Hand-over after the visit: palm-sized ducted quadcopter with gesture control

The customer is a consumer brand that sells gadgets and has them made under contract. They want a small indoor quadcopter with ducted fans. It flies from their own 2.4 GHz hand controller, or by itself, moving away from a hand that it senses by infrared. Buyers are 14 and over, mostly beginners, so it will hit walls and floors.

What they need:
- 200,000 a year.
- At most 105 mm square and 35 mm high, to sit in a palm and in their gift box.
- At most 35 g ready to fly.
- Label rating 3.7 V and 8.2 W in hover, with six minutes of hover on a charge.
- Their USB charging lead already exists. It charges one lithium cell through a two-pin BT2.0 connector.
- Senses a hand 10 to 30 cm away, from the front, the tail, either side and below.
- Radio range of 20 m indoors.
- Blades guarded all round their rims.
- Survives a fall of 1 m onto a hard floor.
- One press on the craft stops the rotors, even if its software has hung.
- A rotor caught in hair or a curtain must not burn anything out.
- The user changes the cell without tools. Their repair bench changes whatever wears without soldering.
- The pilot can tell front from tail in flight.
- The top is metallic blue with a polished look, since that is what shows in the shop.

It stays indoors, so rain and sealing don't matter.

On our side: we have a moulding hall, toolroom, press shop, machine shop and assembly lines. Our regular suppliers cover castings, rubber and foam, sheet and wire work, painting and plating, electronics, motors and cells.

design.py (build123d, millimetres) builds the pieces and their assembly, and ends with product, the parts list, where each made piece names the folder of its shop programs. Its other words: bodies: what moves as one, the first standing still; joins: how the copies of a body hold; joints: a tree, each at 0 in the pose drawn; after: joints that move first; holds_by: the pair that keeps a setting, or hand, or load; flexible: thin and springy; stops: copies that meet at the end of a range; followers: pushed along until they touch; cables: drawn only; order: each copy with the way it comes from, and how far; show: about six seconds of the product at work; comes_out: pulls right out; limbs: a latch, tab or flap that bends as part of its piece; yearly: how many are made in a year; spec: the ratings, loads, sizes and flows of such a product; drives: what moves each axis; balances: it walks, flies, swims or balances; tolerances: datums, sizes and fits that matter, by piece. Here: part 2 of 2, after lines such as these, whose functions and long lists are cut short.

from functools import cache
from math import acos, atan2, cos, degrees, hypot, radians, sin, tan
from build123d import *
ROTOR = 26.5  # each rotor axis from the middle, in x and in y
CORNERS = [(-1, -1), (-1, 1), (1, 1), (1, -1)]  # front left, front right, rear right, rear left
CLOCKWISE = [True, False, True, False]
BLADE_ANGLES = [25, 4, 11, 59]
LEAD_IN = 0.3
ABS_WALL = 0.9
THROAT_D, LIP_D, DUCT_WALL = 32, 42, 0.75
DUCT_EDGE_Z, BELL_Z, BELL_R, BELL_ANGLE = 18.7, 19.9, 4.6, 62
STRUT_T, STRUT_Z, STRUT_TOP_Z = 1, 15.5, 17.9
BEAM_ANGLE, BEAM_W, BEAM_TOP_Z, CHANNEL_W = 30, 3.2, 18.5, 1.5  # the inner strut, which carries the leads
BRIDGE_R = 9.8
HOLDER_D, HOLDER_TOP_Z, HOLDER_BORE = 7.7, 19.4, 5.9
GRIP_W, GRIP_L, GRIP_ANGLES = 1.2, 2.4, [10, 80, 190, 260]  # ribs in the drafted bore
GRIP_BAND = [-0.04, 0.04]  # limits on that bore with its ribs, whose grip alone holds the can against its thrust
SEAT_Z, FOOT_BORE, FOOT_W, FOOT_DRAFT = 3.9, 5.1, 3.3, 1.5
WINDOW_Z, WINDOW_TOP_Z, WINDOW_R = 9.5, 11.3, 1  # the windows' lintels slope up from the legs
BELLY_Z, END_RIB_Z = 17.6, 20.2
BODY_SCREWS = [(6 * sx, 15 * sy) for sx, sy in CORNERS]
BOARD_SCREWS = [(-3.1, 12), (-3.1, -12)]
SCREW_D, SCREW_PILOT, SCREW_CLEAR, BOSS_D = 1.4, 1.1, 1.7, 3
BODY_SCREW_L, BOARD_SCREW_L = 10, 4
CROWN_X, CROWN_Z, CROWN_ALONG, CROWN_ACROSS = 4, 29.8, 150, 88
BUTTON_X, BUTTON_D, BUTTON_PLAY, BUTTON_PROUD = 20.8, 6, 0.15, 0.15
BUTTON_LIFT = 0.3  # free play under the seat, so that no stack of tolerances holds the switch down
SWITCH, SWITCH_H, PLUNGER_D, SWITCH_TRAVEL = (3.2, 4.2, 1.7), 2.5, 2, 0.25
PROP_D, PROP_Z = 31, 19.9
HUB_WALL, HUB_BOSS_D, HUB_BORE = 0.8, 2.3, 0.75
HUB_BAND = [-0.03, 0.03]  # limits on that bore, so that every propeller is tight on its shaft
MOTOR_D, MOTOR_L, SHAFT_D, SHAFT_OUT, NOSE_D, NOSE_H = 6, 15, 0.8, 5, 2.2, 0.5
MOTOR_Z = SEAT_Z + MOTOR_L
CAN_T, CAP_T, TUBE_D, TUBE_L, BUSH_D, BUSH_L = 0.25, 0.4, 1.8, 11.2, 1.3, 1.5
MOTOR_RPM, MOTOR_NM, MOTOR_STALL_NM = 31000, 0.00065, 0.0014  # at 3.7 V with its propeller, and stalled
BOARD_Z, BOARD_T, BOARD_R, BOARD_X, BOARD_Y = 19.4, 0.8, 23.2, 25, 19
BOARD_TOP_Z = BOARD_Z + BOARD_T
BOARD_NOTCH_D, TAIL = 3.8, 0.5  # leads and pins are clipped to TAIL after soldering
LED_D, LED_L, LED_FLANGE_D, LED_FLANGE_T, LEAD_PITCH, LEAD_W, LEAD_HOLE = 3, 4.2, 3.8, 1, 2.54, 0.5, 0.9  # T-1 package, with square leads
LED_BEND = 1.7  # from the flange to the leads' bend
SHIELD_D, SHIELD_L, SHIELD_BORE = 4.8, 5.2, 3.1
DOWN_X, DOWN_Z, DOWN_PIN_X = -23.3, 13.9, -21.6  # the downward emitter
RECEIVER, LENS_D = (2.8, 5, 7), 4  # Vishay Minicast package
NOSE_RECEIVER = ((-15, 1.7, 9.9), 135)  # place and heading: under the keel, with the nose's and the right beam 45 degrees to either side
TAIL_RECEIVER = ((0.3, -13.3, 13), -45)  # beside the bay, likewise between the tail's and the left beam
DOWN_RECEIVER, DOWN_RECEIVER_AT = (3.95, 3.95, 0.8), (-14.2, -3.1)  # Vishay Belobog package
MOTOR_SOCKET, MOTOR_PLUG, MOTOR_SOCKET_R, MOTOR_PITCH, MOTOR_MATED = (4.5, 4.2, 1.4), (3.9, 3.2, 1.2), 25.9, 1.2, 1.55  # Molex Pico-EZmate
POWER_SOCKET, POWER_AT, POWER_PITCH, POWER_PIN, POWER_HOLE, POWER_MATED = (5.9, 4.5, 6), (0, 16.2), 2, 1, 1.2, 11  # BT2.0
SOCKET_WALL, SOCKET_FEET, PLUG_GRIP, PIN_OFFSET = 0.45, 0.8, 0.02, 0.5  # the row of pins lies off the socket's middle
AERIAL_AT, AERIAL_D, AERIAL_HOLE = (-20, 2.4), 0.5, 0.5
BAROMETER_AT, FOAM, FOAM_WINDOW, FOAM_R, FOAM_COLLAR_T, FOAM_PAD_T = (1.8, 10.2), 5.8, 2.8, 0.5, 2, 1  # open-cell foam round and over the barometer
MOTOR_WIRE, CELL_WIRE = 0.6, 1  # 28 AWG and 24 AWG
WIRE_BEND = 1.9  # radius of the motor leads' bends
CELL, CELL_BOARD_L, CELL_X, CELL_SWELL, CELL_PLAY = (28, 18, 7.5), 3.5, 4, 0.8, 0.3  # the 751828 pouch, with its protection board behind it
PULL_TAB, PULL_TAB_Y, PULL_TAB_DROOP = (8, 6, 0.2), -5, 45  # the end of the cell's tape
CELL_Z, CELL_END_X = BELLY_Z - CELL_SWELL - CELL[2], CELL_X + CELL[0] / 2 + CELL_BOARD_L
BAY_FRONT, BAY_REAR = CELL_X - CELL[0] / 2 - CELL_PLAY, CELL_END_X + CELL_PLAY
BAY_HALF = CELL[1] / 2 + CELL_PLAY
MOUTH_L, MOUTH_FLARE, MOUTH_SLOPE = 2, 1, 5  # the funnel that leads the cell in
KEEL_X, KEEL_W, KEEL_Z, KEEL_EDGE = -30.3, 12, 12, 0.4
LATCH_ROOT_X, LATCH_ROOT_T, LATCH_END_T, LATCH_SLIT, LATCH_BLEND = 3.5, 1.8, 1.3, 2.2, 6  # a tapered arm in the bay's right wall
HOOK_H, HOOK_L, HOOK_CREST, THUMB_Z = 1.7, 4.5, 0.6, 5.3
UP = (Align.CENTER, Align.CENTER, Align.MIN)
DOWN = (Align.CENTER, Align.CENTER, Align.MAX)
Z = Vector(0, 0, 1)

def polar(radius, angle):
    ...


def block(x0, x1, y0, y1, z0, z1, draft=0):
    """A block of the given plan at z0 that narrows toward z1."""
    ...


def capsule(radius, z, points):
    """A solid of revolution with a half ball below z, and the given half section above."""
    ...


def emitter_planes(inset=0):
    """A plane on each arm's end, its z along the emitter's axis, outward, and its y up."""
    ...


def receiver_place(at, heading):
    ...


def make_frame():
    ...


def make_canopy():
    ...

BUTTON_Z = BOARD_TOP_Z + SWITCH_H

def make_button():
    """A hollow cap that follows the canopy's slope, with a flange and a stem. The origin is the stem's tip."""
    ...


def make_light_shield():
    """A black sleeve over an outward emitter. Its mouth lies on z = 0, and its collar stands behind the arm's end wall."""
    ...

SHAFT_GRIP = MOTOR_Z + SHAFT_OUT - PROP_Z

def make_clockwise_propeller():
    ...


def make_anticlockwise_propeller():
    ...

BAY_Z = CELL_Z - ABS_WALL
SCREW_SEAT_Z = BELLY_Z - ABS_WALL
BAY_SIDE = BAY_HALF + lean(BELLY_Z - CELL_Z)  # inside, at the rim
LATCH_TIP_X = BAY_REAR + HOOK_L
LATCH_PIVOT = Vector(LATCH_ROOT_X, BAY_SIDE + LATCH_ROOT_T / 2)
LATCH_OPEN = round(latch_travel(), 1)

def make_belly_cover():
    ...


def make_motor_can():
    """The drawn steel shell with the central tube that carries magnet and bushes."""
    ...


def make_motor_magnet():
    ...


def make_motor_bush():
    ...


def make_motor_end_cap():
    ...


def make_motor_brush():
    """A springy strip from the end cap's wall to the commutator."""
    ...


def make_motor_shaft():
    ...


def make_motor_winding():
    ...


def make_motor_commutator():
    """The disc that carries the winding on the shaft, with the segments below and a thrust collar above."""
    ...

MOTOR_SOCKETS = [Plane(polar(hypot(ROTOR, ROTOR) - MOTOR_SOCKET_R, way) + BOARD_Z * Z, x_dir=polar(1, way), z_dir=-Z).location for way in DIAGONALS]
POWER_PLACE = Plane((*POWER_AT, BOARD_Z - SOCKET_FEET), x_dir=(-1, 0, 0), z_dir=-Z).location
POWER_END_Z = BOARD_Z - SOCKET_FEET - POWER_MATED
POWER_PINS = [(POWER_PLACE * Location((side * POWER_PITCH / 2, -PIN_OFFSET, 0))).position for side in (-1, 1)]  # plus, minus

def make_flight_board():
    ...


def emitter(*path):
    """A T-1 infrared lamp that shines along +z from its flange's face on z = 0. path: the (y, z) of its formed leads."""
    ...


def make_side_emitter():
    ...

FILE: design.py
def make_down_emitter():
    bend, jog = -LED_FLANGE_T - LED_BEND, DOWN_PIN_X - DOWN_X
    return emitter((0, bend), (jog, bend - jog), (jog, DOWN_Z - BOARD_TOP_Z - TAIL))


def receiver(z):
    """A three-lead 38 kHz module that hangs from the board by straight leads and looks along +x. The origin lies on the axis of its lens, z above the floor."""
    thick, width, length = RECEIVER
    with BuildPart() as module:
        with Locations((0, 0, -width / 2)):
            Box(thick, width, length, align=UP)
        fillet(module.edges().filter_by(Axis.Z), LEAD_IN)
        with Locations((thick / 2, 0)):
            add(capsule(LENS_D / 2, 0, [(LENS_D / 2, thick / 2)]), rotation=(0, -90, 0))
        with GridLocations(0, LEAD_PITCH, 1, 3):
            Box(LEAD_W, LEAD_W, BOARD_TOP_Z + TAIL - z, align=UP)
    return module.part


def make_receiver():
    return receiver(NOSE_RECEIVER[0][2])


def make_tail_receiver():
    return receiver(TAIL_RECEIVER[0][2])


def make_down_receiver():
    with BuildPart() as module:
        Box(*DOWN_RECEIVER, align=DOWN)
    return module.part


def motor_plug_body(grip=0):
    """The flat crimp housing as it lies in its header, with a key at the closed end. Its leads leave along +x."""
    (length, width, thick), end = MOTOR_PLUG, MOTOR_SOCKET[0] / 2
    with BuildPart() as housing:
        add(block(end - length, end, -(width + grip) / 2, (width + grip) / 2, MOTOR_MATED - thick, MOTOR_MATED))
        add(block(-end, 0, -MOTOR_PITCH / 4, MOTOR_PITCH / 4, MOTOR_MATED - thick / 2, MOTOR_MATED))
    return housing.part


def make_motor_socket():
    """A surface-mount header on z = 0, into which the plug snaps along -z."""
    with BuildPart() as header:
        Box(*MOTOR_SOCKET, align=UP)
        add(motor_plug_body(), mode=Mode.SUBTRACT)
    return header.part


def make_motor_plug():
    with BuildPart() as housing:
        add(motor_plug_body(PLUG_GRIP))
        chamfer(housing.faces().sort_by(Axis.Z)[0].edges(), LEAD_IN / 2)
    return housing.part


def make_power_socket():
    """A shrouded two-pin header on z = 0, with a keyway in one wall. Two feet lift it over the ends of the right emitter's leads."""
    length, width, height = POWER_SOCKET
    with BuildPart() as header:
        Box(length, width, height, align=UP)
        with GridLocations(length - 2 * SOCKET_WALL, 0, 2, 1):
            Box(2 * SOCKET_WALL, width, SOCKET_FEET, align=DOWN)
        with Locations((0, 0, 2 * SOCKET_WALL)):
            Box(length - 2 * SOCKET_WALL, width - 2 * SOCKET_WALL, height, align=UP, mode=Mode.SUBTRACT)
        with Locations((0, width / 2, height / 2)):
            Box(POWER_PITCH, width / 2, height, align=UP, mode=Mode.SUBTRACT)
        with Locations(*[(side * POWER_PITCH / 2, -PIN_OFFSET, 0.8 * height) for side in (-1, 1)]):
            Cylinder(POWER_PIN / 2, 0.8 * height + SOCKET_FEET + BOARD_T + TAIL, align=DOWN)
    return header.part


def make_power_plug():
    """The crimp housing as it sits in its header, with its key and a rim to pull it by."""
    length, width, height = POWER_SOCKET
    with BuildPart() as housing:
        with Locations((0, 0, 2 * SOCKET_WALL)):
            Box(length - 2 * SOCKET_WALL + PLUG_GRIP, width - 2 * SOCKET_WALL, POWER_MATED - 2 * SOCKET_WALL, align=UP)
        chamfer(housing.faces().sort_by(Axis.Z)[0].edges(), LEAD_IN / 2)
        with Locations((0, width / 4, height / 2 + 0.2)):
            Box(POWER_PITCH - 0.2, width / 2, POWER_MATED - height / 2 - 0.2, align=UP)
        with Locations((0, 0, POWER_MATED)):
            Box(length, width, 2 * SOCKET_WALL, align=DOWN)
        with Locations(*[(side * POWER_PITCH / 2, -PIN_OFFSET) for side in (-1, 1)]):
            Cylinder(POWER_PIN / 2, 0.8 * height + 0.2, align=UP, mode=Mode.SUBTRACT)
    return housing.part


def make_switch_body():
    with BuildPart() as body:
        Box(*SWITCH, align=UP)
        with GridLocations(2.15, SWITCH[1], 2, 2):
            Box(0.5, 0.6, 0.3, align=UP)  # terminals
        with Locations((0, 0, SWITCH[2] / 2 - SWITCH_TRAVEL)):
            Cylinder(PLUNGER_D / 2 + 0.05, SWITCH_H, align=UP, mode=Mode.SUBTRACT)
    return body.part


def make_switch_plunger():
    with BuildPart() as plunger:
        with Locations((0, 0, SWITCH_H)):
            Cylinder(PLUNGER_D / 2, SWITCH_H - SWITCH[2] / 2, align=DOWN)
    return plunger.part


def make_barometer_collar():
    with BuildPart() as collar:
        with BuildSketch():
            RectangleRounded(FOAM, FOAM, FOAM_R)
            RectangleRounded(FOAM_WINDOW, FOAM_WINDOW, FOAM_R, mode=Mode.SUBTRACT)
        extrude(amount=FOAM_COLLAR_T)
    return collar.part


def make_barometer_pad():
    with BuildPart() as pad:
        with BuildSketch():
            RectangleRounded(FOAM, FOAM, FOAM_R)
        extrude(amount=FOAM_PAD_T)
    return pad.part


def make_cell_pouch():
    with BuildPart() as pouch:
        Box(*CELL, align=UP)
        fillet(pouch.edges().filter_by(Axis.X), CELL[2] / 4)
        fillet(pouch.faces().sort_by(Axis.X)[0].edges(), CELL[2] / 10)
    return pouch.part


def make_cell_protection():
    """The protection board, taped to the pouch's end. The tape runs out into a tab by which the cell is drawn."""
    length, width, thick = CELL
    with BuildPart() as taped:
        with Locations(((length + CELL_BOARD_L) / 2, 0)):
            Box(CELL_BOARD_L, width, thick - 0.5, align=UP)
        fillet(taped.edges().filter_by(Axis.X), thick / 10)
        with Locations(Location((length / 2 + CELL_BOARD_L - LEAD_IN, PULL_TAB_Y, thick / 3), (0, PULL_TAB_DROOP, 0))):
            Box(*PULL_TAB, align=(Align.MIN, Align.CENTER, Align.CENTER))
    return taped.part


def tapping_screw(length):
    """A cross-recessed pan head screw for plastics; the head bears on z = 0."""
    r, head_r, head_h = SCREW_D / 2, 1.35, 1.1
    with BuildPart() as screw:
        with BuildSketch(Plane.XZ) as section:
            Polygon((0, -length), (0.15, -length), (r, 0.8 * SCREW_D - length), (r, 0), (head_r, 0), (head_r, head_h), (0, head_h), align=None)
            fillet(section.vertices().sort_by_distance((head_r, head_h))[0], 0.45)
        revolve(axis=Axis.Z)
        with Locations((0, 0, head_h)):
            with PolarLocations(0, 2, angular_range=180):
                Box(1.5, 0.35, 0.6, align=DOWN, mode=Mode.SUBTRACT)
    return screw.part


def make_body_screw():
    return tapping_screw(BODY_SCREW_L)


def make_board_screw():
    return tapping_screw(BOARD_SCREW_L)



def motor_lead(corner, side):
    """From the end cap out through the holder's window, up into the inner strut, along it, out under its inner rib, and straight into the plug under the board."""
    hug, riser, run_z, pair = MOTOR_D / 2 + 0.4, HOLDER_D / 2 + 0.4, STRUT_Z + 1.5, MOTOR_WIRE / 2 + 0.03
    plug_r, plug_z = MOTOR_SOCKET_R - MOTOR_SOCKET[0] / 2, BOARD_Z - MOTOR_MATED + MOTOR_PLUG[2] / 2
    leave, turn_r = polar(THROAT_D / 2 + DUCT_WALL, BEAM_ANGLE), WIRE_BEND + pair + 0.4
    under = leave + polar(turn_r, BEAM_ANGLE + 90) + polar(turn_r, 15)
    enter = polar(plug_r - 1, 45)
    way = [  # place, height, heading, climb, half the distance between the two leads
        (polar(hug - 2 * WIRE_BEND, 45), SEAT_Z, 45, -90, 1.5 * pair),
        (polar(hug - WIRE_BEND, 45), SEAT_Z - WIRE_BEND, 45, 0, pair),
        (polar(hug, 45), SEAT_Z, 45, 90, pair),
        (polar(riser, BEAM_ANGLE), WINDOW_TOP_Z - 1, BEAM_ANGLE, 90, pair),
        (polar(riser, BEAM_ANGLE), run_z - WIRE_BEND, BEAM_ANGLE, 90, pair),
        (polar(riser + WIRE_BEND, BEAM_ANGLE), run_z, BEAM_ANGLE, 0, pair),
        (polar(BRIDGE_R + 1, BEAM_ANGLE), run_z, BEAM_ANGLE, 0, pair),
        (leave, STRUT_Z - pair, BEAM_ANGLE, -10, pair),
        (under, STRUT_Z + pair, 105, 30, pair),
        (enter + polar(turn_r, -45) + polar(turn_r, 195), plug_z - 1, 105, 35, pair),
        (enter, plug_z, 45, 0, 1.5 * pair),
        (polar(plug_r, 45), plug_z, 45, 0, MOTOR_PITCH / 2),
    ]
    sx, sy = corner
    through = []
    for place, z, heading, climb, half in way:
        at, along = place + polar(side * half, heading + 90), polar(cos(radians(climb)), heading)
        through.append(["frame", [sx * (ROTOR - at.X), sy * (ROTOR - at.Y), z], [-sx * along.X, -sy * along.Y, sin(radians(climb))]])
    return through


def cell_lead(k):
    """From the cell's taped end down round the bay's lip, across under the belly, and up into the power plug. k: 0 plus, 1 minus."""
    bend, pin, y, z = 3.3 * CELL_WIRE, POWER_PINS[k], (0.5 - k) * 1.3 * CELL_WIRE, CELL_Z + 0.4 * CELL[2]
    turn_x, along = BAY_REAR + MOUTH_L / 2, polar(1, 135)
    low = pin - along * bend
    return [["cell", [CELL_END_X, y, z], [1, 0, 0]], ["frame", [turn_x, y, z], [1, 0, 0]], ["frame", [turn_x + bend, y, z - bend], [0, 0, -1]], ["frame", [turn_x, y, z - 2 * bend], [-1, 0, 0]],
            ["frame", [low.X, low.Y, POWER_END_Z - bend], list(along)], ["power plug", [pin.X, pin.Y, POWER_END_Z], [0, 0, 1]]]


def aerial():
    """A quarter wave of insulated wire, 29 mm, led down into the keel and round its nose, clear of the metallised canopy."""
    (x, y), r, z = AERIAL_AT, 3.2 * AERIAL_D, BELLY_Z - 2
    side, nose = KEEL_W / 2 - ABS_WALL - 0.7, KEEL_X + ABS_WALL + 0.7
    way = [((x, y, BOARD_Z), (0, 0, -1)), ((x, y, z + r + 0.4), (0, 0, -1)), ((x - r, y + 1.2, z), (-1, 0.75, 0)), ((x - 3 * r, side, z), (-1, 0, 0)), ((nose + r, side, z), (-1, 0, 0)),
           ((nose, side - r, z), (0, -1, 0)), ((nose, r - side, z), (0, -1, 0)), ((nose + r, -side, z), (1, 0, 0)), ((x, -side, z), (1, 0, 0))]
    return [["frame", list(at), list(along)] for at, along in way]


if __name__ == "__main__":
    stators = [Location((sx * ROTOR, sy * ROTOR, MOTOR_Z)) for sx, sy in CORNERS]
    rotors = [Location((sx * ROTOR, sy * ROTOR, PROP_Z), (0, 0, angle)) for (sx, sy), angle in zip(CORNERS, BLADE_ANGLES)]
    can, magnet, bush, end_cap, brush = make_motor_can(), make_motor_magnet(), make_motor_bush(), make_motor_end_cap(), make_motor_brush()
    shaft, winding, commutator = make_motor_shaft(), make_motor_winding(), make_motor_commutator()
    side_emitter, motor_socket, motor_plug = make_side_emitter(), make_motor_socket(), make_motor_plug()
    body_screw, board_screw = make_body_screw(), make_board_screw()
    assembly = Compound(children=[
        Location() * make_frame(),  # Frame-1
        Location() * make_canopy(),  # Canopy-1
        Location() * make_belly_cover(),  # Belly cover-1
        Location((BUTTON_X, 0, BUTTON_Z)) * make_button(),  # Button-1
        *[plane.location * make_light_shield() for plane in emitter_planes()],  # Light shield
        rotors[0] * make_clockwise_propeller(),  # Pale clockwise propeller-1
        rotors[1] * make_anticlockwise_propeller(),  # Pale anticlockwise propeller-1
        rotors[2] * make_clockwise_propeller(),  # Black clockwise propeller-1
        rotors[3] * make_anticlockwise_propeller(),  # Black anticlockwise propeller-1
        *[place * can for place in stators],  # Motor can
        *[place * magnet for place in stators],  # Motor magnet
        *[place * Pos(0, 0, z) * bush for place in stators for z in (NOSE_H - BUSH_L, -TUBE_L)],  # Motor bush
        *[place * end_cap for place in stators],  # Motor end cap
        *[place * Rot(0, 0, turn) * brush for place in stators for turn in (0, 180)],  # Motor brush
        *[place * shaft for place in stators],  # Motor shaft
        *[place * winding for place in stators],  # Motor winding
        *[place * commutator for place in stators],  # Motor commutator
        Location((0, 0, BOARD_Z)) * make_flight_board(),  # Flight board-1
        *[plane.location * side_emitter for plane in emitter_planes(SHIELD_L)],  # Side emitter
        Plane((DOWN_X, 0, DOWN_Z), x_dir=(0, 1, 0), z_dir=-Z).location * make_down_emitter(),  # Down emitter-1
        receiver_place(*NOSE_RECEIVER) * make_receiver(),  # Infrared receiver-1
        receiver_place(*TAIL_RECEIVER) * make_tail_receiver(),  # Tail receiver-1
        Location((*DOWN_RECEIVER_AT, BOARD_Z)) * make_down_receiver(),  # Down receiver-1
        Location((BUTTON_X, 0, BOARD_TOP_Z)) * make_switch_body(),  # Switch body-1
        Location((BUTTON_X, 0, BOARD_TOP_Z)) * make_switch_plunger(),  # Switch plunger-1
        Location((*BAROMETER_AT, BOARD_TOP_Z)) * make_barometer_collar(),  # Barometer collar-1
        Location((*BAROMETER_AT, BOARD_TOP_Z + FOAM_COLLAR_T)) * make_barometer_pad(),  # Barometer pad-1
        *[place * motor_socket for place in MOTOR_SOCKETS],  # Motor socket
        *[place * motor_plug for place in MOTOR_SOCKETS],  # Motor plug
        POWER_PLACE * make_power_socket(),  # Power socket-1
        POWER_PLACE * make_power_plug(),  # Power plug-1
        Location((CELL_X, 0, CELL_Z)) * make_cell_pouch(),  # Cell pouch-1
        Location((CELL_X, 0, CELL_Z)) * make_cell_protection(),  # Cell protection-1
        *[Location((x, y, BOARD_TOP_Z)) * board_screw for x, y in BOARD_SCREWS],  # Board screw
        *[Location((x, y, SCREW_SEAT_Z), (180, 0, 0)) * body_screw for x, y in BODY_SCREWS],  # Body screw
    ])


def copies(name, count=4):
    return [f"{name}-{k + 1}" for k in range(count)]


def stator(k):
    return [f"Motor {part}-{k + 1}" for part in ("can", "magnet", "end cap")] + [f"Motor {part}-{2 * k + n}" for part in ("bush", "brush") for n in (1, 2)]


def armature(k):
    return [f"Motor {part}-{k + 1}" for part in ("shaft", "winding", "commutator")]


ROTORS = ["front left rotor", "front right rotor", "rear right rotor", "rear left rotor"]
PROPELLERS = ["Pale clockwise propeller-1", "Pale anticlockwise propeller-1", "Black clockwise propeller-1", "Black anticlockwise propeller-1"]
CELL_PARTS, SWITCH_PARTS = ["Cell pouch-1", "Cell protection-1"], ["Switch body-1", "Switch plunger-1"]
RECEIVERS = ["Infrared receiver-1", "Tail receiver-1", "Down receiver-1"]
MOTOR = "coreless motor 6 x 15, shaft 0.8, 3.7 V, 1.2 A, 59000 rpm unloaded"
LIPO = "lithium polymer pouch cell 751828, 3.7 V, 275 mAh, 30C, with a thermistor on its protection board, 31.5 long in all"
TACT = "tactile switch 4.2 x 3.2 x 2.5, surface mount, 1.6 N"
RIB = polar(HOLDER_BORE / 2, GRIP_ANGLES[0])
BLACK, PALE, BLUE = "#2b2a2c plastic", "#cfcdd3 plastic", "#3a6ee8 metallic paint"
ABOVE, BELOW = [0, 0, 1], [0, 0, -1]


def spin(turns):
    return {name: 360 * turns for name in ROTORS}


product = {
    "name": "Ducted fan palm quadcopter with gesture control",
    "yearly": 200000,
    "pieces": {
        "Frame": {"folder": "frame", "material": "PP", "finish": BLACK},
        "Canopy": {"folder": "canopy", "material": "ABS", "finish": BLUE},
        "Belly cover": {"folder": "belly_cover", "material": "ABS", "finish": BLACK},
        "Button": {"folder": "button", "material": "ABS", "finish": BLUE},
        "Light shield": {"folder": "light_shield", "material": "PP", "finish": BLACK},
        "Pale clockwise propeller": {"folder": "clockwise_propeller", "material": "PP", "finish": PALE},
        "Black clockwise propeller": {"folder": "clockwise_propeller", "material": "PP", "finish": BLACK},
        "Pale anticlockwise propeller": {"folder": "anticlockwise_propeller", "material": "PP", "finish": PALE},
        "Black anticlockwise propeller": {"folder": "anticlockwise_propeller", "material": "PP", "finish": BLACK},
        "Flight board": {"folder": "flight_board", "material": "FR4", "finish": "green"},
        "Barometer collar": {"folder": "barometer_collar", "material": "foam", "finish": "dark grey foam"},
        "Barometer pad": {"folder": "barometer_pad", "material": "foam", "finish": "dark grey foam"},
        "Motor can": {"bought": MOTOR, "material": "steel, nickel plated", "finish": "nickel", "grams": 0.6},
        "Motor magnet": {"bought": MOTOR, "material": "neodymium", "finish": "steel", "grams": 0.88},
        "Motor bush": {"bought": MOTOR, "material": "sintered bronze", "finish": "bronze", "grams": 0.01},
        "Motor end cap": {"bought": MOTOR, "material": "PA6", "finish": "black plastic", "grams": 0.04},
        "Motor brush": {"bought": MOTOR, "material": "phosphor bronze", "finish": "bronze", "flexible": True},
        "Motor shaft": {"bought": MOTOR, "material": "stainless steel", "finish": "steel", "grams": 0.08},
        "Motor winding": {"bought": MOTOR, "material": "copper", "finish": "copper", "grams": 0.3},
        "Motor commutator": {"bought": MOTOR, "material": "PA6 with silver segments", "finish": "white plastic", "grams": 0.03},
        "Side emitter": {"bought": "infrared LED 3 mm, 940 nm, 20 mA, 0.03 W, leads bent square", "material": "epoxy", "finish": "#3c3c46 plastic", "grams": 0.07},
        "Down emitter": {"bought": "infrared LED 3 mm, 940 nm, 20 mA, 0.03 W, leads cranked", "material": "epoxy", "finish": "#3c3c46 plastic", "grams": 0.08},
        "Infrared receiver": {"bought": "infrared receiver TSOP38238, 38 kHz, leads clipped long", "material": "epoxy", "finish": "black plastic", "grams": 0.25},
        "Tail receiver": {"bought": "infrared receiver TSOP38238, 38 kHz, leads clipped short", "material": "epoxy", "finish": "black plastic", "grams": 0.23},
        "Down receiver": {"bought": "infrared receiver TSOP57438, 38 kHz, surface mount", "material": "epoxy", "finish": "black plastic", "grams": 0.03},
        "Switch body": {"bought": TACT, "material": "PA6", "finish": "steel", "grams": 0.05},
        "Switch plunger": {"bought": TACT, "material": "acetal", "finish": "black plastic", "grams": 0.01},
        "Motor socket": {"bought": "header Molex Pico-EZmate 78171-0002, 2 pins, 1.2 mm, 3 A", "material": "LCP, gilded bronze", "finish": "black plastic", "grams": 0.04},
        "Motor plug": {"bought": "plug Molex Pico-EZmate 78172-0002, 2 contacts, 1.2 mm, 3 A", "material": "LCP, gilded bronze", "finish": "black plastic", "grams": 0.03},
        "Power socket": {"bought": "battery header BT2.0, 2 solid pins of 1 mm, 9 A", "material": "PA6, gilded brass", "finish": "ivory plastic", "grams": 0.2},
        "Power plug": {"bought": "battery plug BT2.0, 2 contacts, 9 A", "material": "PA6, gilded bronze", "finish": "white plastic", "grams": 0.15},
        "Cell pouch": {"bought": LIPO, "material": "foil pouch, lithium polymer", "finish": "silver foil", "grams": 6.9},
        "Cell protection": {"bought": LIPO, "material": "circuit board under polyimide tape", "finish": "yellow tape", "grams": 0.4},
        "Board screw": {"bought": f"TAPPING {SCREW_D}x{BOARD_SCREW_L}"},
        "Body screw": {"bought": f"TAPPING {SCREW_D}x{BODY_SCREW_L}"},
    },
    "bodies": {
        "frame": ["Frame-1"],
        **{name: [PROPELLERS[k], *armature(k)] for k, name in enumerate(ROTORS)},
        "button": ["Button-1"],
        "plunger": ["Switch plunger-1"],
        "cell": CELL_PARTS,
        "power plug": ["Power plug-1"],
    },

    "joins": [
        *[[can, "Frame-1", "press"] for can in copies("Motor can")],
        *[[*pair, "press"] for pair in zip(PROPELLERS, copies("Motor shaft"))],
        *[[part, "Flight board-1", "solder"] for part in [*copies("Side emitter"), *copies("Motor socket"), "Down emitter-1", *RECEIVERS, "Power socket-1", "Switch body-1"]],
        *[[*pair, "press"] for pair in zip(copies("Motor plug"), copies("Motor socket"))],  # a friction lock that a hand pulls apart
        ["Barometer collar-1", "Flight board-1", "glue"],
        ["Barometer pad-1", "Barometer collar-1", "glue"],
    ],
    "joints": [
        *[{"name": name, "type": "hinge", "on": "frame", "moves": name, "at": [sx * ROTOR, sy * ROTOR, PROP_Z], "axis": BELOW if clockwise else ABOVE}
          for name, (sx, sy), clockwise in zip(ROTORS, CORNERS, CLOCKWISE)],
        {"name": "button", "type": "slide", "on": "frame", "moves": "button", "at": [BUTTON_X, 0, BUTTON_Z], "axis": BELOW, "range": [-BUTTON_LIFT, SWITCH_TRAVEL]},
        {"name": "plunger", "type": "slide", "on": "frame", "moves": "plunger", "at": [BUTTON_X, 0, BUTTON_Z], "axis": BELOW, "range": [0, SWITCH_TRAVEL]},
        {"name": "power plug", "type": "slide", "on": "frame", "moves": "power plug", "at": [*POWER_AT, POWER_END_Z], "axis": BELOW, "range": [0, POWER_MATED],
         "comes_out": True, "holds_by": ["Power plug-1", "Power socket-1"]},
        {"name": "cell", "type": "slide", "on": "frame", "moves": "cell", "at": [CELL_X, 0, CELL_Z], "axis": [1, 0, 0], "range": [0, LATCH_TIP_X - BAY_FRONT],
         "comes_out": True, "after": {"latch": LATCH_OPEN, "power plug": POWER_MATED}},
    ],
    "limbs": [{"name": "latch", "of": "Belly cover-1", "box": [[LATCH_ROOT_X, BAY_HALF - LATCH_SLIT, THUMB_Z - 1], [LATCH_TIP_X + 1, BAY_SIDE + 2.2, BELL_Z + 1]],
               "at": [LATCH_PIVOT.X, LATCH_PIVOT.Y, (BAY_Z + BELLY_Z) / 2], "axis": ABOVE, "range": [0, LATCH_OPEN]}],
    "followers": [{"joint": "plunger", "between": ["Switch plunger-1", "Button-1"], "toward": -1}],  # the switch's own dome lifts plunger and button
    "stops": [
        {"joint": "button", "at": -BUTTON_LIFT, "between": ["Button-1", "Canopy-1"]},
        {"joint": "button", "at": SWITCH_TRAVEL, "between": ["Button-1", "Switch plunger-1"]},
        {"joint": "plunger", "at": SWITCH_TRAVEL, "between": SWITCH_PARTS},
        {"joint": "latch", "at": LATCH_OPEN, "between": ["latch", "Frame-1"]},
    ],
    "drives": [{"joint": name, "by": [f"Motor can-{k + 1}", f"Motor winding-{k + 1}"], "rated": MOTOR_NM, "peak": MOTOR_STALL_NM, "speed": 6 * MOTOR_RPM, "brake": False}
               for k, name in enumerate(ROTORS)],
    "balances": True,
    "tolerances": {
        "Frame": {"features": [{"at": [sx * (ROTOR - RIB.X), sy * (ROTOR - RIB.Y), WINDOW_TOP_Z], "size": GRIP_BAND} for sx, sy in CORNERS]},
        **{copy.removesuffix("-1"): {"features": [{"at": [HUB_BORE / 2, 0, SHAFT_GRIP / 2], "size": HUB_BAND}]} for copy in PROPELLERS},
    },
    # Rails
    #   VBAT, 3.7 V from the cell (8.2 A) through its protection board, the two 24 AWG leads and J5 (9 A): 2.2 A hovering, 4.9 A at full throttle. The motors start on a ramp, under that.
    # Loads and inputs
    #   Motors, 1.2 A each at full throttle, 2.5 A stalled and 2.8 A on a full cell: low-side transistors Q1 to Q4 (8 A) with flyback diodes and capacitors,
    #     sockets J1 to J4 (3 A), two 28 AWG leads each. No brakes, no encoders.
    #   Shunts R21 to R24 give the controller each motor's current: over 1.8 A for 0.2 s, or as much in proportion at part throttle, is a jammed rotor, and all four are shut off.
    #   Emitters, 18 mA pulses from VBAT, one at a time: transistors Q5 to Q9, whose pull-downs keep them off while the controller is off or in reset.
    #     The emitters, the receivers U6 to U8, gyro U3 and barometer U4 are soldered to the board.
    #   Button: switch SW1. While it is down, Q10 holds the controller in reset, so the gates' pull-downs cut all four motors whatever the program does.
    #     The controller takes hold of +3V0 only after a power-on reset, so the second press also switches the craft off.
    #   Radio U2: the wire aerial on pad J6.
    "cables": [
        *[{"d": MOTOR_WIRE, "finish": colour + " pvc", "through": motor_lead((sx, sy), side * sx * sy)}
          for (sx, sy), clockwise in zip(CORNERS, CLOCKWISE) for side, colour in zip((-1, 1), ("red", "blue") if clockwise else ("white", "black"))],
        *[{"d": CELL_WIRE, "finish": colour + " silicone", "through": cell_lead(k)} for k, colour in enumerate(("red", "black"))],
        {"d": AERIAL_D, "finish": "white pvc", "through": aerial()},
    ],
    "order": [
        {"put": ["Frame-1"]},
        *[{"put": stator(k) + armature(k), "from": ABOVE, "travel": 25} for k in range(4)],
        {"group": "board", "steps": [
            {"put": ["Flight board-1"]},
            {"put": SWITCH_PARTS, "from": ABOVE, "travel": 10},
            {"put": copies("Motor socket") + ["Down receiver-1"], "from": BELOW, "travel": 10},
            {"put": copies("Side emitter"), "from": ABOVE, "travel": 10},
            {"put": ["Power socket-1", "Down emitter-1", "Infrared receiver-1", "Tail receiver-1"], "from": BELOW, "travel": 10},
            {"put": ["Barometer collar-1"], "from": ABOVE, "travel": 10},
            {"put": ["Barometer pad-1"], "from": ABOVE, "travel": 10},
            *[{"put": [shield], "from": list(plane.z_dir), "travel": 10} for shield, plane in zip(copies("Light shield"), emitter_planes())],
        ]},
        {"put": ["@board"], "from": ABOVE, "travel": 20},
        {"put": copies("Board screw", 2), "from": ABOVE, "travel": 10},
        {"group": "top", "steps": [{"put": ["Canopy-1"]}, {"put": ["Button-1"], "from": BELOW, "travel": 10}]},
        {"put": ["@top"], "from": ABOVE, "travel": 15},  # from here to the body screws the craft lies on its back, so the button stays in its seat
        {"put": copies("Motor plug"), "from": BELOW, "travel": 10},
        {"put": ["Belly cover-1"], "from": BELOW, "travel": 20},
        {"put": copies("Body screw"), "from": BELOW, "travel": 20},
        {"put": PROPELLERS, "from": ABOVE, "travel": 10},
        {"put": CELL_PARTS, "from": [1, 0, 0], "travel": 60},
        {"put": ["Power plug-1"], "from": BELOW, "travel": 10},
    ],
    "show": [
        {"move": {"button": SWITCH_TRAVEL}, "seconds": 0.3},
        {"move": {"button": 0}, "light": True, "seconds": 0.3},
        {"move": spin(2), "seconds": 1.4},
        {"move": spin(12), "seconds": 3, "steady": True},
        {"move": spin(14), "seconds": 1},
    ],
    "spec": {
        "size": [2 * ROTOR + LIP_D, 2 * ROTOR + LIP_D, CROWN_Z],
        "grams": 31.5,
        "volts": 3.7, "watts": 8.2, "run_hours": 0.1,
    },
}
